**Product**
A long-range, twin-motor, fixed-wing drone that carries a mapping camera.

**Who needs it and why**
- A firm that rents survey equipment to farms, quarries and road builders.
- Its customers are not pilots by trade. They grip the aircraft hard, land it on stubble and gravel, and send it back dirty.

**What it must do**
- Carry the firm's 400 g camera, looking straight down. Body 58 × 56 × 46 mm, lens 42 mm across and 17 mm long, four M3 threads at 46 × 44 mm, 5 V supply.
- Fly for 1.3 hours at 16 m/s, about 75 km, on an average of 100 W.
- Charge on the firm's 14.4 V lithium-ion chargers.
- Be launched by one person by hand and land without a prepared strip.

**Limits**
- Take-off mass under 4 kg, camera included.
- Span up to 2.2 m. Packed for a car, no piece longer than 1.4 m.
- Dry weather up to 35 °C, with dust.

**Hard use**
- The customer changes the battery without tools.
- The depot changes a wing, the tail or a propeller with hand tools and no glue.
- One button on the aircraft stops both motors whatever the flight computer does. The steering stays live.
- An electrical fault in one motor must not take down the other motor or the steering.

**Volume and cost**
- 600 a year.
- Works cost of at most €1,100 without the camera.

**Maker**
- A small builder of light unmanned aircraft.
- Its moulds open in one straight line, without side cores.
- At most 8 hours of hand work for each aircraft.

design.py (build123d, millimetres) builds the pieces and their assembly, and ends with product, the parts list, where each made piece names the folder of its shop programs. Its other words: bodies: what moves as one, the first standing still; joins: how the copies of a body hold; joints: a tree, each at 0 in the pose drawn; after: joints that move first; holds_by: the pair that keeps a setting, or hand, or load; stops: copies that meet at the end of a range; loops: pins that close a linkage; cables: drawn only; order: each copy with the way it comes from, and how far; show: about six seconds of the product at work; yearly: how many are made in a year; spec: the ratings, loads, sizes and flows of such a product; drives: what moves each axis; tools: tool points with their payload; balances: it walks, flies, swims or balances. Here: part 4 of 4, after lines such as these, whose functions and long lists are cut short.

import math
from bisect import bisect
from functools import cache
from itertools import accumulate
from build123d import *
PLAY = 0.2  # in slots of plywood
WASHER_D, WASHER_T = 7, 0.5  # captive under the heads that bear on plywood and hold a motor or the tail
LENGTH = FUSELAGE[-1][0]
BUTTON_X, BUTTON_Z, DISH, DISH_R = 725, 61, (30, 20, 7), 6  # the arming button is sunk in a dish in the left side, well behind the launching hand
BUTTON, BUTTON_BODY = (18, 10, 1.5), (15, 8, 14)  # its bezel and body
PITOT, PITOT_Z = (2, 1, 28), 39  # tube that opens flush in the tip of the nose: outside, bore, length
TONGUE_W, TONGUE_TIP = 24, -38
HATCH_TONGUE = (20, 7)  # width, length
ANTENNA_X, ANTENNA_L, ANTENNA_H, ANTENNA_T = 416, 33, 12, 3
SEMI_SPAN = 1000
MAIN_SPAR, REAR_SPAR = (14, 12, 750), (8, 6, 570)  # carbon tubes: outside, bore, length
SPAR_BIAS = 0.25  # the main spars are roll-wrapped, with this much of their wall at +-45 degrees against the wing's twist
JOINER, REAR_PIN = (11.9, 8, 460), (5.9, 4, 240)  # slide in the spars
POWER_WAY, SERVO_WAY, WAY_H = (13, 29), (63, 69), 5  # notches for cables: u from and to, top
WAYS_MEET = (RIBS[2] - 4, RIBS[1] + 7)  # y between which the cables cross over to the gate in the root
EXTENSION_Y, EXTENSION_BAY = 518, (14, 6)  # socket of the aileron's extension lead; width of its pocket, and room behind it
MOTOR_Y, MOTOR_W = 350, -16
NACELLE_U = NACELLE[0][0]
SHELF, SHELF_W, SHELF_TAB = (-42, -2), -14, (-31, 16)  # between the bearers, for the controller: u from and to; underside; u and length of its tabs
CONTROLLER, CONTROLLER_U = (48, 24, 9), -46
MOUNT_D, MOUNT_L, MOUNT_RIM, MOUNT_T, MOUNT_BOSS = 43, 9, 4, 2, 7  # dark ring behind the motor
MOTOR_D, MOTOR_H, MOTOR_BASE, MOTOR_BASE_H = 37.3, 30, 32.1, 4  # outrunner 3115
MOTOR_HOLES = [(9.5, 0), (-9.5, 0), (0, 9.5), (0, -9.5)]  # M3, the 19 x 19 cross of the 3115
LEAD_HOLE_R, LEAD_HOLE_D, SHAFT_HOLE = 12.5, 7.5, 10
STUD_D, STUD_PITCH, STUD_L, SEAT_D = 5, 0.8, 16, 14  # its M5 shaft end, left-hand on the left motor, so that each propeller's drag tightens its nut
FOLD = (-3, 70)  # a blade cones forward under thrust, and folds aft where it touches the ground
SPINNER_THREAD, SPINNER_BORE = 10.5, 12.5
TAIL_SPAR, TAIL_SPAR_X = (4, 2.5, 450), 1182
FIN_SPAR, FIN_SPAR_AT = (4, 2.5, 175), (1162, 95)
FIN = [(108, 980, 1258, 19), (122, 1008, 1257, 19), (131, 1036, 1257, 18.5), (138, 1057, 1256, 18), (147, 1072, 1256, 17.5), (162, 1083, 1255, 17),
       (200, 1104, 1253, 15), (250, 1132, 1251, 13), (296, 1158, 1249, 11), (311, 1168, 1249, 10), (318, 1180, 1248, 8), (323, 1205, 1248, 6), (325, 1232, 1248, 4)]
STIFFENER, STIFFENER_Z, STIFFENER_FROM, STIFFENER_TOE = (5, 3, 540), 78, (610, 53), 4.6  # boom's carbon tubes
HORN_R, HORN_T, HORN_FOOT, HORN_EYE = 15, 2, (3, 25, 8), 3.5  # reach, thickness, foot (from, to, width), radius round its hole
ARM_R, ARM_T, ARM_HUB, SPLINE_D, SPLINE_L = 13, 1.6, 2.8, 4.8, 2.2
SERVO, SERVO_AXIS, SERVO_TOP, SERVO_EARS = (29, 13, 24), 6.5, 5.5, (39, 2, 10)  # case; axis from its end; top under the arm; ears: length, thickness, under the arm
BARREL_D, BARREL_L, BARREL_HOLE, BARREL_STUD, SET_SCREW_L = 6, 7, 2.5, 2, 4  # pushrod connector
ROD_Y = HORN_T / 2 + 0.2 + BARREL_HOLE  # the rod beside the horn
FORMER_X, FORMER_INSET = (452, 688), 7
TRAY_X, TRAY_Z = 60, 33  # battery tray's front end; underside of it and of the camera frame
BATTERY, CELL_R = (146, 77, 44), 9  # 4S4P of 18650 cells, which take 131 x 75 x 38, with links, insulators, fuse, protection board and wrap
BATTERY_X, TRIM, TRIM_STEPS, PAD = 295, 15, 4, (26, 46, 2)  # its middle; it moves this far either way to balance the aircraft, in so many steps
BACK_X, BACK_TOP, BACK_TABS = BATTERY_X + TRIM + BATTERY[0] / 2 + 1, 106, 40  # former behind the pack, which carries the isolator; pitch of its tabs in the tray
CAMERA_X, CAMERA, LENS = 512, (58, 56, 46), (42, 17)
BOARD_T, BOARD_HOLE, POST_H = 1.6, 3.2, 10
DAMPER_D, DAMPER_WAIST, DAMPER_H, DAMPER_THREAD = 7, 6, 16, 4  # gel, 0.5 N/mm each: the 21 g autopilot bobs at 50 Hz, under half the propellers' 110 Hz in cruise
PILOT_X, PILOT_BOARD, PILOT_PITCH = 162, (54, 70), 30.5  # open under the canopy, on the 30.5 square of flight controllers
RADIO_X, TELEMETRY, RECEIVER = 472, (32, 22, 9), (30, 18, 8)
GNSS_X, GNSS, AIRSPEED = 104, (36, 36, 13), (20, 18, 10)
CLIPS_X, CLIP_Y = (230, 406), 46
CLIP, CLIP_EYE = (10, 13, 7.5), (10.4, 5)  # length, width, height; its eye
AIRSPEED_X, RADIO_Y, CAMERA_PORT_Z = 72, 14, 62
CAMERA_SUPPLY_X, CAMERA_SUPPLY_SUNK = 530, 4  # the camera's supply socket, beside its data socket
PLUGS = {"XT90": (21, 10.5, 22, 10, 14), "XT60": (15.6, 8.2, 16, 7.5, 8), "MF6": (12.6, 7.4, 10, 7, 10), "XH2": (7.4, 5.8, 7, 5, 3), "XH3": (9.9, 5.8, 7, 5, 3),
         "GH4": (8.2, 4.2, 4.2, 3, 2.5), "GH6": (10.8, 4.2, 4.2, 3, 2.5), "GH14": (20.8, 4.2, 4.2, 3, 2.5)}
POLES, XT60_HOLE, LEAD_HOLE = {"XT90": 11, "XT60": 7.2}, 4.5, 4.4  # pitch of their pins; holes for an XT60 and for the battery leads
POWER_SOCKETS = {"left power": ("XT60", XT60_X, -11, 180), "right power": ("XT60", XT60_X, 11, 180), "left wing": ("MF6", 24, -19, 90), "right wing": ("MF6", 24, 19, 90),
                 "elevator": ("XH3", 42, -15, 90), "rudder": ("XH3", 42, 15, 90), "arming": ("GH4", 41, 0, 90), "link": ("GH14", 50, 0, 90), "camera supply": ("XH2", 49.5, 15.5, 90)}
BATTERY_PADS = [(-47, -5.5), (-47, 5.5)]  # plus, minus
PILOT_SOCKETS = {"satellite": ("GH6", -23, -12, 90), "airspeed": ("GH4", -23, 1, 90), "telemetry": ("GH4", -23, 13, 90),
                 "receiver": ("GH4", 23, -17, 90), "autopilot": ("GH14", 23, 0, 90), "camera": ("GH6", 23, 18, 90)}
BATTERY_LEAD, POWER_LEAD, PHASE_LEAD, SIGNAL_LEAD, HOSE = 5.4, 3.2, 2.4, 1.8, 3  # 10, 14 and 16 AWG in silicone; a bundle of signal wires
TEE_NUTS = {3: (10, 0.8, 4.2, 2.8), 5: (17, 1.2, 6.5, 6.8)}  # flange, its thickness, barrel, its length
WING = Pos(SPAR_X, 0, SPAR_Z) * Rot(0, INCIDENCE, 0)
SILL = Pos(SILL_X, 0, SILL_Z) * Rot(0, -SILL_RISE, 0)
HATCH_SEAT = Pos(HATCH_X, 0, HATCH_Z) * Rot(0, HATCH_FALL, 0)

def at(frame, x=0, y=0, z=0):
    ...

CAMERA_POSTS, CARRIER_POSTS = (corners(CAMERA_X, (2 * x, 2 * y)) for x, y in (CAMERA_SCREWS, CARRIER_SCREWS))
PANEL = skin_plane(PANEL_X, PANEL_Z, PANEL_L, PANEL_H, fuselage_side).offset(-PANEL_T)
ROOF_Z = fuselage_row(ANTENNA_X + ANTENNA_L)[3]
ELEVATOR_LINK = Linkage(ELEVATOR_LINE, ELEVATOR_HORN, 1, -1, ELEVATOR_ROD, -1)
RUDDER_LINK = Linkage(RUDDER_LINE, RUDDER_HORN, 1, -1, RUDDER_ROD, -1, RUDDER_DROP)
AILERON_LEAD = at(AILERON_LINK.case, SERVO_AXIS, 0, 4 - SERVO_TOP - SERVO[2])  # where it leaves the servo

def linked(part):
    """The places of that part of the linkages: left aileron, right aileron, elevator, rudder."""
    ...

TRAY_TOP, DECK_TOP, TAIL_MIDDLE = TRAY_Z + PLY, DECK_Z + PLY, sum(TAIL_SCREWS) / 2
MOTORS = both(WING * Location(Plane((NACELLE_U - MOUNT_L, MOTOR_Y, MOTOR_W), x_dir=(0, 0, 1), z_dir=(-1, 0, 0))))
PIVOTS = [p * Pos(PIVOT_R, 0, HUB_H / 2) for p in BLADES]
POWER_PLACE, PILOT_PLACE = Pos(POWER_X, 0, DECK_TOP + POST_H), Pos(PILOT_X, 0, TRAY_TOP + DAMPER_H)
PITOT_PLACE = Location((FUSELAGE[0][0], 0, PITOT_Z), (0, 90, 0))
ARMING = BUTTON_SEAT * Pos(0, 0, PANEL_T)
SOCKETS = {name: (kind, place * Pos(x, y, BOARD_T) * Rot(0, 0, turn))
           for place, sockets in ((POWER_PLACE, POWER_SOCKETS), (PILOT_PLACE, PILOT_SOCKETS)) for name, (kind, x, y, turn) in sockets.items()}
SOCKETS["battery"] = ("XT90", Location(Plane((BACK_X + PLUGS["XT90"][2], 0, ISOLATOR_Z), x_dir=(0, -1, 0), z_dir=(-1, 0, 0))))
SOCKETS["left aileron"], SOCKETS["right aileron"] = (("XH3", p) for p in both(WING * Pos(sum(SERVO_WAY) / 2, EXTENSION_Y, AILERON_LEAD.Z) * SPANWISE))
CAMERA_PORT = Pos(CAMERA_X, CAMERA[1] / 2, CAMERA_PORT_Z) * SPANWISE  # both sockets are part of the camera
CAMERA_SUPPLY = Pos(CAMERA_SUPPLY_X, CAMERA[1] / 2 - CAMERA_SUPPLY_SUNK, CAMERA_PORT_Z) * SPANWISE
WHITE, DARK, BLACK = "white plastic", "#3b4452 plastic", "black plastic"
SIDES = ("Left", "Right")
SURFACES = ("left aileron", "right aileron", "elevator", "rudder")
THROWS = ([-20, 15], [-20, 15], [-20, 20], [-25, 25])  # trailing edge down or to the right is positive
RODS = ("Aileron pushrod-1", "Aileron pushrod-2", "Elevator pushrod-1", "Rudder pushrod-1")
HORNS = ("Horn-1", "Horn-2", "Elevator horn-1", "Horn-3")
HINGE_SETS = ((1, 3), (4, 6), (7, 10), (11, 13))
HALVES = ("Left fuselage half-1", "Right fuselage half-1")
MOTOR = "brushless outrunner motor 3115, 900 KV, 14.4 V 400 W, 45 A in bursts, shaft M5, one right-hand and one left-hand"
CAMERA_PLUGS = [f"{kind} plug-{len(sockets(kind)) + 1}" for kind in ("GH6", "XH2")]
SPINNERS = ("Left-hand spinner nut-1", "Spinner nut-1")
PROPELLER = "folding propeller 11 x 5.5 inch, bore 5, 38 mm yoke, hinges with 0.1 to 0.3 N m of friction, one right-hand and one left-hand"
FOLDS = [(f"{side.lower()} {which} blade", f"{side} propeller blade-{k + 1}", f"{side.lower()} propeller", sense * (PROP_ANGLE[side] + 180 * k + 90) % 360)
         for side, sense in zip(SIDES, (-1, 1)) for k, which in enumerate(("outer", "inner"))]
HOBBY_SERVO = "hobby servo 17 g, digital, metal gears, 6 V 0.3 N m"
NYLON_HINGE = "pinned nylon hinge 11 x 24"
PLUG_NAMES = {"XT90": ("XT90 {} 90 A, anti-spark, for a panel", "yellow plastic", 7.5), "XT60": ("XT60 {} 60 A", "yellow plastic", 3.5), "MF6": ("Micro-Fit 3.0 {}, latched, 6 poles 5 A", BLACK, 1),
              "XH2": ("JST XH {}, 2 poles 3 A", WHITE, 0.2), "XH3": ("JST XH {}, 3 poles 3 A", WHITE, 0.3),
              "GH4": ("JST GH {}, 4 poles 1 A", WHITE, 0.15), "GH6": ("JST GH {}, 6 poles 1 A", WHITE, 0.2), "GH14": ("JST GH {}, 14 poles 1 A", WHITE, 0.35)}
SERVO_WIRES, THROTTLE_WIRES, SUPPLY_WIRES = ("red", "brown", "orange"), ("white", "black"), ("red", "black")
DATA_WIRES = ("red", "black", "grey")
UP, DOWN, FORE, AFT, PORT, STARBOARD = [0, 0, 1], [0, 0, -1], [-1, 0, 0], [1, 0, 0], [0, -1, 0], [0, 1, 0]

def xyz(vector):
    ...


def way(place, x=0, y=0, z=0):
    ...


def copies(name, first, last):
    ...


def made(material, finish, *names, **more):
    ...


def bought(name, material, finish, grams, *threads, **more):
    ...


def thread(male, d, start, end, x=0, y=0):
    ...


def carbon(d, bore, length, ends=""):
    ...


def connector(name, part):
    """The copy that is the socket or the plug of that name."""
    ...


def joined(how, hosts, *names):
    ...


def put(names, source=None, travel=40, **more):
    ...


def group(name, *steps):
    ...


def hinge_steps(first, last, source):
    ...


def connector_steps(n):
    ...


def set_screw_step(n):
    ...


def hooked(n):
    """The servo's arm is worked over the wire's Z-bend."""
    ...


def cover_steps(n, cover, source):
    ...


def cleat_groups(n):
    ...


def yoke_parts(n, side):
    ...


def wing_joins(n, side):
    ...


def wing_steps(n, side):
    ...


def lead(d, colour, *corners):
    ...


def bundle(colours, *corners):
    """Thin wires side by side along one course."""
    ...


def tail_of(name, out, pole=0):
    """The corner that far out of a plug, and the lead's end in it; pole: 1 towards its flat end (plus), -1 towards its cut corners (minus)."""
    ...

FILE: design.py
def wing_leads(side, sign):
    def inside(*points):
        return [at(WING, u, sign * y, w) for u, y, w in points]

    front, back, w = CONTROLLER_U, CONTROLLER_U + CONTROLLER[0], SHELF_W - CONTROLLER[2] / 2
    servo, gate, way_u = AILERON_LEAD, WAY_H / 2, sum(SERVO_WAY) / 2
    ways, root = WAYS_MEET
    hole, coils = MOTOR_W - LEAD_HOLE_R, NACELLE_U - MOUNT_L - MOTOR_BASE_H - 0.7
    leads = [lead(PHASE_LEAD, "black", *inside((coils, MOTOR_Y + a, hole + b), (-74, MOTOR_Y + a, hole + b), (front - 8, MOTOR_Y + y, w), (front, MOTOR_Y + y, w)))
             for a, b, y in ((-1.3, -0.8, -7), (0, 1.5, 0), (1.3, -0.8, 7))]
    for colour, pole, y, u, u_gate, run, out in (("red", 1, 9, 26, 43, 11, 13), ("black", -1, 3, 21, 38, 6, 17)):
        leads.append(lead(POWER_LEAD, colour, *inside((back, MOTOR_Y + y, w), (u, MOTOR_Y + y, w), (u, MOTOR_Y - 11, -2), (u, ways, -2), (u_gate, root, gate), (u_gate, run, gate), (u_gate + 15, run, 8.5)),
                          *tail_of(f"{side} power", out, pole)))
    leads.extend(bundle(THROTTLE_WIRES, *inside((back, MOTOR_Y - 5, w), (16, MOTOR_Y - 5, w), (16, MOTOR_Y - 10, -2), (16, ways, -2), (33.5, root, gate), (33.5, 2, gate), (50, 2, 6), (112, 2, 7)),
                        *tail_of(f"{side} wing", 14, -sign)))
    leads.extend(bundle(SERVO_WIRES, *inside((servo.X, servo.Y, servo.Z), (way_u, servo.Y, servo.Z)), tail_of(f"{side} aileron", 0)[1]))
    leads.extend(bundle(SERVO_WIRES, *inside((way_u, EXTENSION_Y, servo.Z), (way_u, ways, -2), (49, root, gate), (49, 27, gate), (85, 27, 6), (104, 27, 6)), *tail_of(f"{side} wing", 14, sign)))
    return leads


def fuselage_leads():
    clip_z, deck, wall, leads = TRAY_TOP + CLIP[2] / 2, DECK_TOP + 22, FORMER_X[1], []
    for colour, pole, pad in zip(("red", "black"), (1, -1), BATTERY_PADS):
        end, start, foot = tail_of("battery", 0, pole)[1], at(SOCKETS["battery"][1], pole * POLES["XT90"] / 2), at(POWER_PLACE, *pad)
        loop = [(BATTERY_X - 62, end.Y, TRAY_TOP + PAD[2] + BATTERY[2]), (BATTERY_X - 40, end.Y, 124), (BATTERY_X + 10, end.Y, end.Z)]  # slack for the pack's trim
        leads += [lead(BATTERY_LEAD, colour, *loop, end),
                  lead(BATTERY_LEAD, colour, start, start + Vector(8, 0, 0), (FORMER_X[0] - 10, foot.Y, 85), (foot.X, foot.Y, 85), foot)]

    def along_tray(y, name):
        """Forward through both clips of one side, over the board's stops and into the autopilot."""
        over, end = tail_of(name, 7.5)
        return [(CLIPS_X[1] + 16, y, clip_z), (CLIPS_X[0] - 12, y, clip_z), (PILOT_X + PILOT_BOARD[0] / 2 + 10, y, over.Z - 4), *([(over.X + 12, y, over.Z)] if over.X < PILOT_X else []), over, end]

    port, radio, receiver = Vector(AIRSPEED_X - AIRSPEED[0] / 2, 0, TRAY_TOP + AIRSPEED[2] / 2), DECK_TOP + TELEMETRY[2], DECK_TOP + RECEIVER[2]
    elevator, rudder = (at(link.case, SERVO_AXIS, 0, 4 - SERVO_TOP - SERVO[2]) for link in (ELEVATOR_LINK, RUDDER_LINK))
    inner, outer, front = CLIP_Y - 3, CLIP_Y - 0.5, FORMER_X[0] - 10
    camera, link, arming = at(CAMERA_PORT, z=PLUGS["GH6"][2] + PLUGS["GH6"][4]), tail_of("link", 7.5), tail_of("arming", 7.5)
    supply, feed = at(CAMERA_SUPPLY, z=PLUGS["XH2"][2] + PLUGS["XH2"][4]), tail_of("camera supply", 6.5)
    # each of the camera's leads has the slack to let it down 100 to be unplugged
    slack = [(x, y, CAMERA_PORT_Z - drop) for x, y, drop in ((BACK_X + 14, CLIP_Y, 0), (BACK_X + 14, 24, 0), (front, 24, 0), (front, 24, 14))]
    hanging = [feed[0] + Vector(13, 0, 0), (feed[0].X + 13, feed[0].Y, 40), (590, feed[0].Y, 40), (590, CLIP_Y, CAMERA_PORT_Z), (CAMERA_SUPPLY_X, CLIP_Y, CAMERA_PORT_Z)]
    return leads + [
        lead(HOSE, "white", at(PITOT_PLACE, z=PITOT[2]), at(PITOT_PLACE, z=PITOT[2] + 10), port - Vector(10, 0, 0), port),
        lead(SIGNAL_LEAD, "black", (ANTENNA_X + 12, 0, ROOF_Z - 5), (ANTENNA_X + 12, 0, 128), (RADIO_X - 10, RADIO_Y, deck + 3), (RADIO_X - 10, RADIO_Y, radio)),
        *bundle(DATA_WIRES, (GNSS_X + 8, -12, TRAY_TOP + GNSS[2]), (GNSS_X + 8, -12, 64), *tail_of("satellite", 7.5)),
        *bundle(DATA_WIRES, (AIRSPEED_X + 4, 0, TRAY_TOP + AIRSPEED[2]), (AIRSPEED_X + 4, 0, 66), *tail_of("airspeed", 7.5)),
        *bundle(DATA_WIRES, (RADIO_X + 4, RADIO_Y + 6, radio), (RADIO_X + 4, RADIO_Y + 6, deck), (front, RADIO_Y + 6, deck), *along_tray(outer + 2.5, "telemetry")),
        *bundle(DATA_WIRES, (RADIO_X + 8, -RADIO_Y - 4, receiver), (RADIO_X + 8, -RADIO_Y - 4, deck), (front, -RADIO_Y - 4, deck), *along_tray(-outer, "receiver")),
        *bundle(DATA_WIRES, *link[::-1], (wall - 32, 0, link[0].Z), (wall - 32, 0, 80), (600, -38, 72), (front, -38, 72), *along_tray(-inner, "autopilot")),
        *bundle(DATA_WIRES, camera, (CAMERA_X, CLIP_Y, CAMERA_PORT_Z), *slack, *along_tray(inner, "camera")),
        *bundle(SUPPLY_WIRES, *feed[::-1], *hanging, supply),
        *bundle(DATA_WIRES, at(ARMING, 0, 0, -BUTTON_BODY[2]), at(ARMING, 0, 0, -BUTTON_BODY[2] - 10), (wall - 26, 11, BUTTON_Z), (wall - 26, 11, arming[0].Z), *arming),
        *bundle(SERVO_WIRES, elevator, (wall - 8, elevator.Y, elevator.Z), (wall - 30, -15, 121), *tail_of("elevator", 7.5)),
        *bundle(SERVO_WIRES, rudder, (wall + 55, rudder.Y, rudder.Z), (wall + 30, 20, 80), (wall + 12, 18, 108), (wall - 8, 16, 116), (wall - 43, 27, 121), *tail_of("rudder", 8))]


product = {
    "name": "Long-range twin-motor fixed-wing drone",
    "yearly": 600,
    "balances": True,  # it flies; it lands on its belly with the motors braked and comes to rest on one wing tip; a blade that stands low folds aft as it touches
    "pieces": {
        **made("foam", WHITE, *[f"{side} {piece}" for piece in ("fuselage half", "wing", "spar cover", "wing tip", "aileron", "elevator") for side in SIDES], "Tailplane", "Fin", "Rudder", "Camera hatch"),
        **made("plywood", "plywood", "Front former", "Rear former", "Side wall", "Nut plate", "Avionics tray", "Battery tray", "Camera frame", "Camera carrier", "Canopy frame", "Root rib", "Wing lug",
               "Firewall", "Motor bearer", "Controller shelf", "Battery stop", "Battery former", "Board stop", "Cleat", "Tail plate", "Tail nut plate"),
        **made("PETG", DARK, "Canopy"),
        **made("ABS", DARK, "Top hatch", "Rear fairing", "Side panel", "Button plate", "Fin window", "Fin strip"),
        **made("ABS", WHITE, "Controller cover", "Elevator sleeve", "Rudder sleeve"),
        "Servo cover": {"folder": "controller_cover", "material": "ABS", "finish": WHITE},
        **made("aluminium 6061-T6", "aluminium", "Tail spacer", "Pitot tube"),
        **made("PC", DARK, "Skid"),
        **made("PA6", WHITE, "Horn"),
        **made("PA6-GF30", BLACK, "Motor mount"),
        **made("acrylic", "clear", "Camera window"),
        **made("foam", BLACK, "Battery pad", "Spar plug"),
        **made("felt", "black fabric", "Vent filter"),
        **made("brass C260", "brass", "Elevator horn"),
        **made("stainless spring steel 301", "stainless steel", "Aileron pushrod", "Elevator pushrod", "Rudder pushrod"),
        **made("stainless steel 304", "stainless steel", "Elevator joiner"),
        **made("aluminium 6061-T6", "#59626e anodised aluminium", "Spinner nut", "Left-hand spinner nut", threads=[thread(False, STUD_D, 0, SPINNER_THREAD)]),
        **made("FR4", "green plastic", "Power board", "Autopilot"),
        "Main spar": carbon(*MAIN_SPAR, f", roll-wrapped, lengthwise plies and {SPAR_BIAS} of +-45 degree cloth, one end countersunk"), "Rear spar": carbon(*REAR_SPAR, ", one end countersunk"),
        "Wing joiner": carbon(*JOINER, ", ends chamfered"), "Rear pin": carbon(*REAR_PIN, ", ends chamfered"),
        "Boom stiffener": carbon(*STIFFENER), "Tail spar": carbon(*TAIL_SPAR), "Fin spar": carbon(*FIN_SPAR),
        "Motor base": bought(MOTOR, "aluminium", BLACK, 16, *[thread(False, 3, 0, MOTOR_BASE_H, x, y) for x, y in MOTOR_HOLES]),
        "Motor stator": bought(MOTOR, "steel", "copper", 44.3),
        "Motor bearing": bought(MOTOR, "steel", "steel", 1.8),
        "Motor bell": bought(MOTOR, "steel", "#1c2026 paint", 50.2, thread(True, STUD_D, MOTOR_H + STUD_L, MOTOR_H)),
        **{f"{side} propeller": bought(PROPELLER, "PA6-GF30", BLACK, 5.6) for side in SIDES},
        **{f"{side} propeller blade": bought(PROPELLER, "PA6-GF30", "#3c4234 plastic", 6.7) for side in SIDES},
        "Blade pin": bought(PROPELLER, "steel", "blackened steel", 0.8),
        "Blade wave washer": bought(PROPELLER, "stainless steel", "stainless steel", 0.1),
        "Speed controller": bought("brushless speed controller 14.4 V 50 A, with brake, signal-loss stop, bullet sockets for phases and supply, and a throttle header", "plastic", BLACK, 27),
        "Servo": bought(HOBBY_SERVO, "plastic", BLACK, 16),
        "Servo shaft": bought(HOBBY_SERVO, "brass", "brass", 0.7),
        "Servo arm": bought("servo arm 13 mm, splined, with its screw", "PA6", WHITE, 0.3),
        "Fixed hinge leaf": bought(NYLON_HINGE, "PA6", WHITE, 0.25),
        "Moving hinge leaf": bought(NYLON_HINGE, "PA6", WHITE, 0.15),
        "Rod connector": bought("pushrod connector for 1.5 wire, countersunk cross hole, M2 stud", "brass", "brass", 1.4, thread(False, 3, BARREL_L - BARREL_HOLE, 0),
                                thread(True, BARREL_STUD, -BARREL_HOLE - HORN_T - 2.6, -ROD_Y - HORN_T / 2 - PLAY)),
        "Battery": bought("lithium-ion pack 4S4P 18650, 14.4 V 12 Ah 105 A, with protection, 90 A fuse and thermistor", "plastic", "blue plastic", 830),  # 16 cells of 46.6 g, and 84 g for the rest
        "Battery strap": bought("hook-and-loop battery strap 20 x 300", "fabric", "black fabric", 4.8, flexible=True),
        "Camera": bought("mapping camera 24 MP with 25 mm lens, USB and a supply socket, 5 V 4 W", "aluminium", BLACK, 400, *[thread(False, 3, 0, 7, x - CAMERA_X, y) for x, y in CAMERA_POSTS]),
        "Satellite receiver": bought("GNSS receiver with compass, 5 V 0.3 W", "plastic", BLACK, 16),
        "Airspeed sensor": bought("differential pressure sensor, I2C, 5 V 0.02 W", "plastic", BLACK, 4),
        "Telemetry radio": bought("telemetry radio 868 MHz, 5 V 1 W", "plastic", BLACK, 10),
        "Control receiver": bought("control receiver 2.4 GHz with chip antenna, 5 V 0.3 W", "plastic", BLACK, 5),
        "Antenna": bought("blade antenna 868 MHz", "ABS", WHITE, 3),
        "Arming button": bought("latching stop and arming push button with LED, 5 V, panel cut-out 15 x 8", "ABS", "#20252d plastic", 3),
        "Cable clip": bought("self-adhesive cable clip 10 x 13", "PA6", WHITE, 0.5),
        "Damper": bought("silicone gel damper 7 x 16, 0.5 N/mm, two tapped holes M3", "silicone", "black rubber", 1.1, thread(False, 3, 0, DAMPER_THREAD), thread(False, 3, DAMPER_H, DAMPER_H - DAMPER_THREAD)),
        "Standoff": bought("aluminium hexagon spacer 10 long, tapped M3 right through", "aluminium", "aluminium", 0.55, thread(False, 3, 0, POST_H)),
        "Blind nut": bought("blind nut M3 for 3 mm plywood, four prongs, steel", "steel", "zinc steel", 0.6, thread(False, 3, -TEE_NUTS[3][3], TEE_NUTS[3][1])),
        "Wing blind nut": bought("tee nut M5 x 8, four prongs, steel", "steel", "zinc steel", 2.7, thread(False, 5, -TEE_NUTS[5][3], TEE_NUTS[5][1])),
        "Wing bolt": bought("nylon socket cap screw M5 x 12", "PA6", WHITE, 0.6, thread(True, 5, 0, -12)),
        **{f"{kind} {part}": bought(name.format(part), "PA6", finish, grams) for kind, (name, finish, grams) in PLUG_NAMES.items() for part in ("socket", "plug")},
        "Motor screw": bought("socket cap screw M3 x 20 with captive washer", "steel", "blackened steel", 1.6, thread(True, 3, 0, WASHER_T - 20)),
        "Stop screw": bought("socket cap screw M3 x 16 with captive washer", "steel", "blackened steel", 1.4, thread(True, 3, 0, WASHER_T - 16)),
        "Tail screw": bought("socket cap screw M3 x 30 with captive washer", "steel", "blackened steel", 2.1, thread(True, 3, WASHER_T - 12, WASHER_T - 30)),
        "Magnet": {"bought": "MAGNET 6x3"}, "Hatch magnet": {"bought": "MAGNET 8x3"},
        "Board screw": {"bought": "ISO4762 M3x5"}, "Tray screw": {"bought": "ISO4762 M3x6"}, "Isolator screw": {"bought": "ISO4762 M3x6"}, "Camera screw": {"bought": "ISO4762 M3x8"},
        "Cover screw": {"bought": "ISO7380 M3x6"},
        "Set screw": {"bought": "ISO4026 M3x4"}, "Connector nut": {"bought": "ISO4032 M2"}},
    "bodies": {
        "airframe": list(HALVES),
        **{f"{side.lower()} propeller": [f"Motor bell-{n}", *yoke_parts(n, side), SPINNERS[n - 1]] for n, side in enumerate(SIDES, 1)},
        **{name: [blade] for name, blade, *_ in FOLDS},
        **{name: [*panels, horn, *copies("Moving hinge leaf", *hinges)] for name, panels, horn, hinges in
           zip(SURFACES, (["Left aileron-1"], ["Right aileron-1"], ["Left elevator-1", "Right elevator-1", "Elevator joiner-1"], ["Rudder-1"]), HORNS, HINGE_SETS)},
        **{f"{name} servo arm": [f"Servo shaft-{n}", f"Servo arm-{n}"] for n, name in enumerate(SURFACES, 1)},
        **{f"{name} pushrod": [RODS[n - 1], f"Rod connector-{n}", f"Set screw-{n}", f"Connector nut-{n}"] for n, name in enumerate(SURFACES, 1)}},
    "joins": [
        *joined("glue", HALVES[1], HALVES[0], "Boom stiffener-2", "Elevator sleeve-1", "Rudder sleeve-1", "Magnet-3", *copies("Cleat", 5, 6)),
        *joined("glue", HALVES[0], "Boom stiffener-1", "Side panel-1", "Button plate-1", "Magnet-1"),
        *joined("glue", HALVES, "Front former-1", "Rear former-1", "Battery tray-1", "Battery former-1", "Camera frame-1", "Tail plate-1", "Skid-1", "Antenna-1", "Rear fairing-1", "Hatch magnet-1", "Pitot tube-1",
                *copies("Tail spacer", 1, 2)),
        *joined("glue", copies("Side wall", 1, 2), "Front former-1", "Rear former-1", "Avionics tray-1", "Nut plate-1", "Nut plate-2", "Rear pin-1"),
        *[[f"Side wall-{n}", half, "glue"] for n, half in enumerate(HALVES, 1)],
        *joined("glue", "Camera hatch-1", "Camera carrier-1", "Camera window-1"), *joined("glue", "Side panel-1", "Vent filter-1"), *joined("glue", "Button plate-1", "Arming button-1"),
        *joined("glue", "Canopy frame-1", "Canopy-1", "Magnet-2", "Magnet-4"), *joined("glue", "Top hatch-1", "Hatch magnet-2"),
        ["Magnet-1", "Magnet-2", "magnet"], ["Magnet-3", "Magnet-4", "magnet"], ["Hatch magnet-1", "Hatch magnet-2", "magnet"],
        *wing_joins(1, "Left"), *wing_joins(2, "Right"),
        *joined("glue", "Tailplane-1", "Fin-1", "Tail spar-1", "Fin spar-1", "Tail nut plate-1", *copies("Tail spacer", 3, 4), *copies("Fixed hinge leaf", *HINGE_SETS[2])),
        *joined("glue", "Fin-1", "Fin spar-1", "Fin window-1", *copies("Fin strip", 1, 2), *copies("Fixed hinge leaf", *HINGE_SETS[3])),
        *joined("glue", "Left elevator-1", "Elevator joiner-1", *copies("Moving hinge leaf", 7, 8)), *joined("glue", "Right elevator-1", "Elevator joiner-1", *copies("Moving hinge leaf", 9, 10)),
        *joined("solder", "Elevator joiner-1", "Elevator horn-1"), *joined("glue", "Rudder-1", "Horn-3", *copies("Moving hinge leaf", *HINGE_SETS[3])),
        *joined("solder", "Power board-1", *[connector(name, "socket") for name in POWER_SOCKETS]), *joined("solder", "Autopilot-1", *[connector(name, "socket") for name in PILOT_SOCKETS]),
        *joined("glue", "Battery tray-1", "Battery former-1", *copies("Board stop", 1, 4)), *joined("glue", "Tail plate-1", *copies("Boom stiffener", 1, 2)),
        # hot melt, which alcohol lets go
        *joined("glue", "Left wing-1", "Servo-1", connector("left aileron", "socket")), *joined("glue", "Right wing-1", "Servo-2", connector("right aileron", "socket")),
        *joined("glue", HALVES[0], "Servo-3"), *joined("glue", HALVES[1], "Servo-4"),
        # these nuts bite in with their prongs, which aren't drawn, and take a drop of epoxy
        *joined("glue", "Nut plate-1", *copies("Wing blind nut", 1, 2)), *joined("glue", "Nut plate-2", *copies("Wing blind nut", 3, 4)),
        *joined("glue", "Camera frame-1", *copies("Blind nut", 1, 4)), *joined("glue", "Tail nut plate-1", *copies("Blind nut", 5, 6)), *[[f"Blind nut-{6 + n}", f"Cleat-{n}", "glue"] for n in range(1, 7)],
        *joined("glue", "Battery former-1", *copies("Blind nut", 13, 14)), *joined("glue", "Battery tray-1", *copies("Blind nut", 15, 16)),
        # double-sided tape, which isn't drawn
        *joined("glue", "Avionics tray-1", "Telemetry radio-1", "Control receiver-1"),
        *joined("glue", "Battery tray-1", *copies("Battery pad", 1, 2), "Satellite receiver-1", "Airspeed sensor-1", *copies("Cable clip", 1, 4)),
        *[[f"Speed controller-{n}", f"Controller shelf-{n}", "glue"] for n in (1, 2)],
        # removable thread lock on all that turns or shakes; a connector's nut is locked loose, so that the connector swivels in its horn
        *[[nut, f"Motor bell-{n}", "glue"] for n, nut in enumerate(SPINNERS, 1)], *[[f"Motor screw-{n}", f"Motor base-{(n + 3) // 4}", "glue"] for n in range(1, 9)],
        *[[f"{part}-{n}", f"Rod connector-{n}", "glue"] for n in range(1, 5) for part in ("Connector nut", "Set screw")], *[[f"Tail screw-{n}", f"Blind nut-{4 + n}", "glue"] for n in (1, 2)],
        # each strap runs through two slots of the tray and round the pack, and closes by hook and loop; the slots carry the load, and the glue only keeps an open strap in them
        *joined("tie", "Battery-1", *copies("Battery strap", 1, 2)), *joined("glue", "Battery tray-1", *copies("Battery strap", 1, 2)),
        # an arm sits on its splines and is held by its screw, which is drawn as part of it
        *[[f"Servo arm-{n}", f"Servo shaft-{n}", "press"] for n in range(1, 5)],
        # an XT60 or XT90 holds by its contacts' springs, an XH by its ramps, and a GH or Micro-Fit by its latch
        *[[connector(name, "plug"), connector(name, "socket"), "press"] for name in SOCKETS], *joined("press", "Camera-1", *CAMERA_PLUGS)],
    "joints": [
        *[{"name": f"{side.lower()} propeller", "type": "hinge", "on": "airframe", "moves": f"{side.lower()} propeller", "at": xyz(place.position), "axis": way(place, z=sense)}
          for side, place, sense in zip(SIDES, MOTORS, (-1, 1))],
        # only the ground folds a blade, so it points down as it folds; it is swung open by hand before the next launch
        *[{"name": name, "type": "hinge", "on": propeller, "moves": name, "at": xyz(pivot.position), "axis": way(pivot, y=1), "range": list(FOLD), "after": {propeller: down},
           "holds_by": [f"Blade wave washer-{n}", blade]} for n, ((name, blade, propeller, down), pivot) in enumerate(zip(FOLDS, PIVOTS), 1)],
        *[{"name": name, "type": "hinge", "on": "airframe", "moves": name, "at": xyz(horn.position), "axis": way(horn, y=1), "range": throw} for name, horn, throw in zip(SURFACES, linked("horn"), THROWS)],
        *[{"name": f"{name} servo", "type": "hinge", "on": "airframe", "moves": f"{name} servo arm", "at": xyz(arm.position), "axis": way(arm, z=1)} for name, arm in zip(SURFACES, linked("arm"))],
        *[{"name": f"{name} pushrod", "type": "hinge", "on": f"{name} servo arm", "moves": f"{name} pushrod", "at": xyz(rod.position), "axis": way(rod, z=1)} for name, rod in zip(SURFACES, linked("rod"))]],
    "stops": [{"joint": name, "at": angle, "between": [blade, f"{propeller.capitalize()}-1"]} for name, blade, propeller, _ in FOLDS for angle in FOLD],
    "loops": [{"between": [f"{name} pushrod", name], "at": xyz(at(barrel, z=-ROD_Y)), "axis": way(barrel, z=1)} for name, barrel in zip(SURFACES, linked("barrel"))],
    "drives": [
        *[{"joint": f"{side.lower()} propeller", "by": [f"Motor stator-{n}", f"Motor bell-{n}"], "rated": 0.3, "peak": 0.42, "speed": 66000} for n, side in enumerate(SIDES, 1)],  # 0.0106 N m/A at 28 and 40 A
        *[{"joint": name, "by": [f"Servo-{n}", f"Servo shaft-{n}"], "rated": 0.11, "peak": 0.34, "speed": 400} for n, name in enumerate(SURFACES, 1)]],  # the servo's 0.1 and 0.3 N m, through arm and horn
    "tools": [{"on": "Camera carrier-1", "at": [CAMERA_X, 0, TRAY_Z], "payload_kg": 0.4}],
    # Rails
    #   14.4 V, 90 A: battery with its 90 A fuse, through the XT90 that faces forward over it (the isolator) and 10 AWG leads to the power board; the peak is 2 x 41 + 3 = 85 A
    #   14.4 V, 41 A, twice: a 60 A fuse (Littelfuse 881) and a shunt of its own for each wing; a fault there leaves the other motor, the servos and the autopilot live
    #   6 V, 5 A: converter on the power board, ahead of the wings' fuses; a resettable 1.5 A fuse for each servo
    #   5 V, 2 A, twice: converters on the power board, ahead of the wings' fuses, each behind a 2 A fuse
    #     one for the autopilot, its sensors and radios (0.6 A), through a resettable 1 A fuse and the link
    #     one for the camera (0.8 A), which its own current limit guards: an XH socket and a 22 AWG pair of 0.3 m leave the camera 4.85 V or more
    #   3.3 V, 0.3 A: regulator on the autopilot, from the link or from USB
    # Loads
    #   each motor (28 A, 41 A on a full pack): three phase leads from its 50 A speed controller, which also brakes it; no encoder
    #     a monitor beside each shunt sends its current and the pack's voltage over I2C; the autopilot counts the charge, allows the peak for 10 s of a launch, and then holds each to 28 A (17 N of thrust)
    #   each speed controller: 14 AWG pair from an XT60 of the power board, and a throttle lead from its wing's Micro-Fit socket
    #   each servo (1.2 A stalled, with its own potentiometer): three-wire lead, for an aileron by an extension from its wing's Micro-Fit socket, for the tail from an XH socket
    #   satellite receiver, airspeed sensor, telemetry radio, control receiver and the camera's shutter and USB: one lead each from a GH socket of the autopilot
    #   log and geotags: microSD card on the autopilot; beside it one USB socket for the autopilot, and one that reads the camera's card, each with a TVS array at its pins
    #   antenna: coaxial lead from the telemetry radio; airspeed sensor: hose from the pitot tube, and the cabin's air, open to the static port, as static pressure
    #   stop and arming button, sunk in its dish behind the wing: lead to the power board, where it works a gate in each throttle line
    #     the processor senses it through 100k against the gates' 10k to ground, so it can lift their input by 0.3 V at most
    #     10k hold each gate's throttle input low while the processor is in reset or its boot loader, or the link is open
    #     with the button out or its lead broken, no pulse reaches the controllers, whatever the processor does: they brake the motors, and the servos stay live
    "cables": [*wing_leads("left", -1), *wing_leads("right", 1), *fuselage_leads()],
    "order": [
        group("power board", put("Power board-1"), put([connector(name, "socket") for name in POWER_SOCKETS], UP, 20)),
        group("autopilot", put("Autopilot-1"), put([connector(name, "socket") for name in PILOT_SOCKETS], UP, 20)),
        *[group(f"nut plate {n}", put(f"Nut plate-{n}"), put(copies("Wing blind nut", 2 * n - 1, 2 * n), way(WING, z=-1), 15)) for n in (1, 2)],
        group("battery former", put("Battery former-1"), put(copies("Blind nut", 13, 14), FORE, 15), put(connector("battery", "socket"), AFT, 20), put(copies("Isolator screw", 1, 2), AFT, 20)),
        group("battery tray", put("Battery tray-1"), put(copies("Blind nut", 15, 16), DOWN, 15),
              put([*copies("Battery pad", 1, 2), "Satellite receiver-1", "Airspeed sensor-1", *copies("Cable clip", 1, 4), *copies("Damper", 1, 4), *copies("Board stop", 1, 4)], UP, 20),
              put(copies("Tray screw", 7, 10), DOWN, 20), put("Battery stop-1", UP, 20), put(copies("Stop screw", 1, 2), UP, 30), put("@battery former", UP, 20)),
        group("camera frame", put("Camera frame-1"), put(copies("Blind nut", 1, 4), UP, 15)),
        group("centre box", put("Avionics tray-1"), put([*copies("Standoff", 1, 6), "Telemetry radio-1", "Control receiver-1"], UP, 20), put(copies("Tray screw", 1, 6), DOWN, 20),
              put("@power board", UP, 30), put(copies("Board screw", 1, 6), UP),
              put("Side wall-1", PORT, 20), put("@nut plate 1", STARBOARD, 80), put("@nut plate 2", STARBOARD, 80), put("Side wall-2", STARBOARD, 20), put("Front former-1", FORE, 20),
              put("Rear former-1", AFT, 20), put("@battery tray", FORE, 20), put("@camera frame", path=[[10, 0, 0], [0, 0, -40]])),

        group("tail nut plate", put("Tail nut plate-1"), put(copies("Blind nut", 5, 6), UP, 15)),
        group("elevator joiner", put("Elevator joiner-1"), put("Elevator horn-1", DOWN, 15), *connector_steps(3)),
        group("rudder horn", put("Horn-3"), *connector_steps(4)),
        group("fin", put("Fin-1"), put("Fin spar-1", STARBOARD, 20), put(["Fin window-1", *copies("Fin strip", 1, 2)], PORT, 20), *hinge_steps(*HINGE_SETS[3], STARBOARD), put("Rudder-1", PORT, 30),
              put("@rudder horn", STARBOARD, 30)),
        group("tail", put("Tailplane-1"), put("Tail spar-1", DOWN), put("@elevator joiner", DOWN), *hinge_steps(*HINGE_SETS[2], DOWN), put(["Left elevator-1", "Right elevator-1"], UP),
              put(copies("Tail spacer", 3, 4), UP), put("@tail nut plate", UP), put("@fin", UP, 60)),
        group("side panel", put("Side panel-1"), put("Vent filter-1", way(PANEL.location, z=-1), 10)),
        group("button", put("Button plate-1"), put("Arming button-1", PORT, 25)),
        group("left half", put(HALVES[0]), put(["Boom stiffener-1", "Magnet-1"], STARBOARD, 80), put(["Servo-3", "Servo shaft-3"], STARBOARD), put("@side panel", way(PANEL.location, z=1)), put("@button", PORT)),
        group("rudder wire", *hooked(4)), group("elevator wire", *hooked(3)), *cleat_groups(3),
        put(HALVES[1]), put(["Boom stiffener-2", "Magnet-3"], PORT, 80), put(["Servo-4", "Servo shaft-4"], PORT),
        # each wire slides aft into its way, and its sleeve is pushed on from behind
        put("@rudder wire", path=[way(RUDDER_LINK.arm, z=SPLINE_L + PLAY), way(RUDDER_LINK.sleeve(0), z=-225), [0, -40, 0]]), put("Rudder sleeve-1", along=RODS[3]),
        put("@elevator wire", path=[way(ELEVATOR_LINK.sleeve(0), z=-470), [0, -40, 0]]), put("Elevator sleeve-1", along=RODS[2]),
        put("@centre box", PORT, 140), put("Skid-1", DOWN), put(["Antenna-1", "Tail plate-1", "Pitot tube-1"], PORT), put(copies("Tail spacer", 1, 2), PORT),
        # the elevator's arm is held aside through the servos' opening as the halves close, and is then pushed on its splines and screwed from there
        put("@left half", PORT, 140), *cover_steps(3, "Servo cover-1", STARBOARD),
        put([connector(name, "plug") for name in ("link", "arming", "elevator", "rudder", "camera supply")], UP, 60),
        # the autopilot slides forward between the jaws of its stops
        put("@autopilot", path=[[46, 0, 0], [0, 0, 120]]), put(copies("Board screw", 7, 10), UP, 100), put([connector(name, "plug") for name in PILOT_SOCKETS], UP, 100),
        put("@tail", AFT, 260),  # the servos draw both wires 10 forward for this, and then feed them one at a time into their connectors' countersinks
        put(copies("Tail screw", 1, 2), DOWN, 90), set_screw_step(3), set_screw_step(4), put(["Rear fairing-1", "Hatch magnet-1"], UP),
        put(["Wing joiner-1", "Rear pin-1"], STARBOARD, 720), *wing_steps(1, "Left"), *wing_steps(2, "Right"), put(copies("Wing bolt", 1, 4), way(WING, z=1)),
        put([connector(f"{side} {name}", "plug") for side in ("left", "right") for name in ("power", "wing")], UP, 60),
        group("camera", put("Camera carrier-1"), put("Camera-1", UP, 30), put(copies("Camera screw", 1, 4), DOWN, 30), put("Camera hatch-1", DOWN, 30), put("Camera window-1", DOWN, 20),
              put(CAMERA_PLUGS, STARBOARD, 15)),
        put("@camera", DOWN, 100), put(copies("Camera screw", 5, 8), DOWN, 50),
        put("Battery-1", path=[[0, 0, 10], [-12, 0, 0], [0, 0, 130]]), put(copies("Battery strap", 1, 2), in_place="tied"), put(connector("battery", "plug"), path=[[-40, 0, 0], [0, 0, 90]]),
        group("top hatch", put("Top hatch-1"), put("Hatch magnet-2", way(HATCH_SEAT, z=-1), 15)),
        put("@top hatch", turn={"at": xyz(at(HATCH_SEAT, -HATCH_TONGUE[1])), "axis": PORT, "angle": 10}, path=[way(HATCH_SEAT, 9, 0, 1.6), [0, 0, 40]]),
        group("canopy", put("Canopy frame-1"), put(["Magnet-2", "Magnet-4"], way(SILL, z=-1), 15), put("Canopy-1", way(SILL, z=1), 90)),
        put("@canopy", turn={"at": xyz(at(SILL, TONGUE_TIP)), "axis": PORT, "angle": 15}, path=[way(SILL, 20, 0, 6), [0, 0, 90]]),
        *[step for n, side in enumerate(SIDES, 1)
          for step in (put([*yoke_parts(n, side), *copies(f"{side} propeller blade", 1, 2)], way(MOTORS[n - 1], z=1)), put(SPINNERS[n - 1], way(MOTORS[n - 1], z=1), 20))]],
    "show": [
        {"move": {"left propeller": 360, "right propeller": 360}, "seconds": 1, "steady": True},
        *[{"move": {"left propeller": 360 + 720 * k, "right propeller": 360 + 720 * k, **dict(zip(SURFACES, angles))}, "seconds": 1, "steady": True}
          for k, angles in enumerate([(0, 0, -20, 0), (-20, 15, -8, -25), (15, -20, -8, 25), (0, 0, 20, 0), (0, 0, 0, 0)], 1)]],
    "spec": {"grams": 3200,
             "size": [LENGTH, 2 * SEMI_SPAN, FIN[-1][0]], "volts": 14.4, "watts": 100, "run_hours": 1.3}}
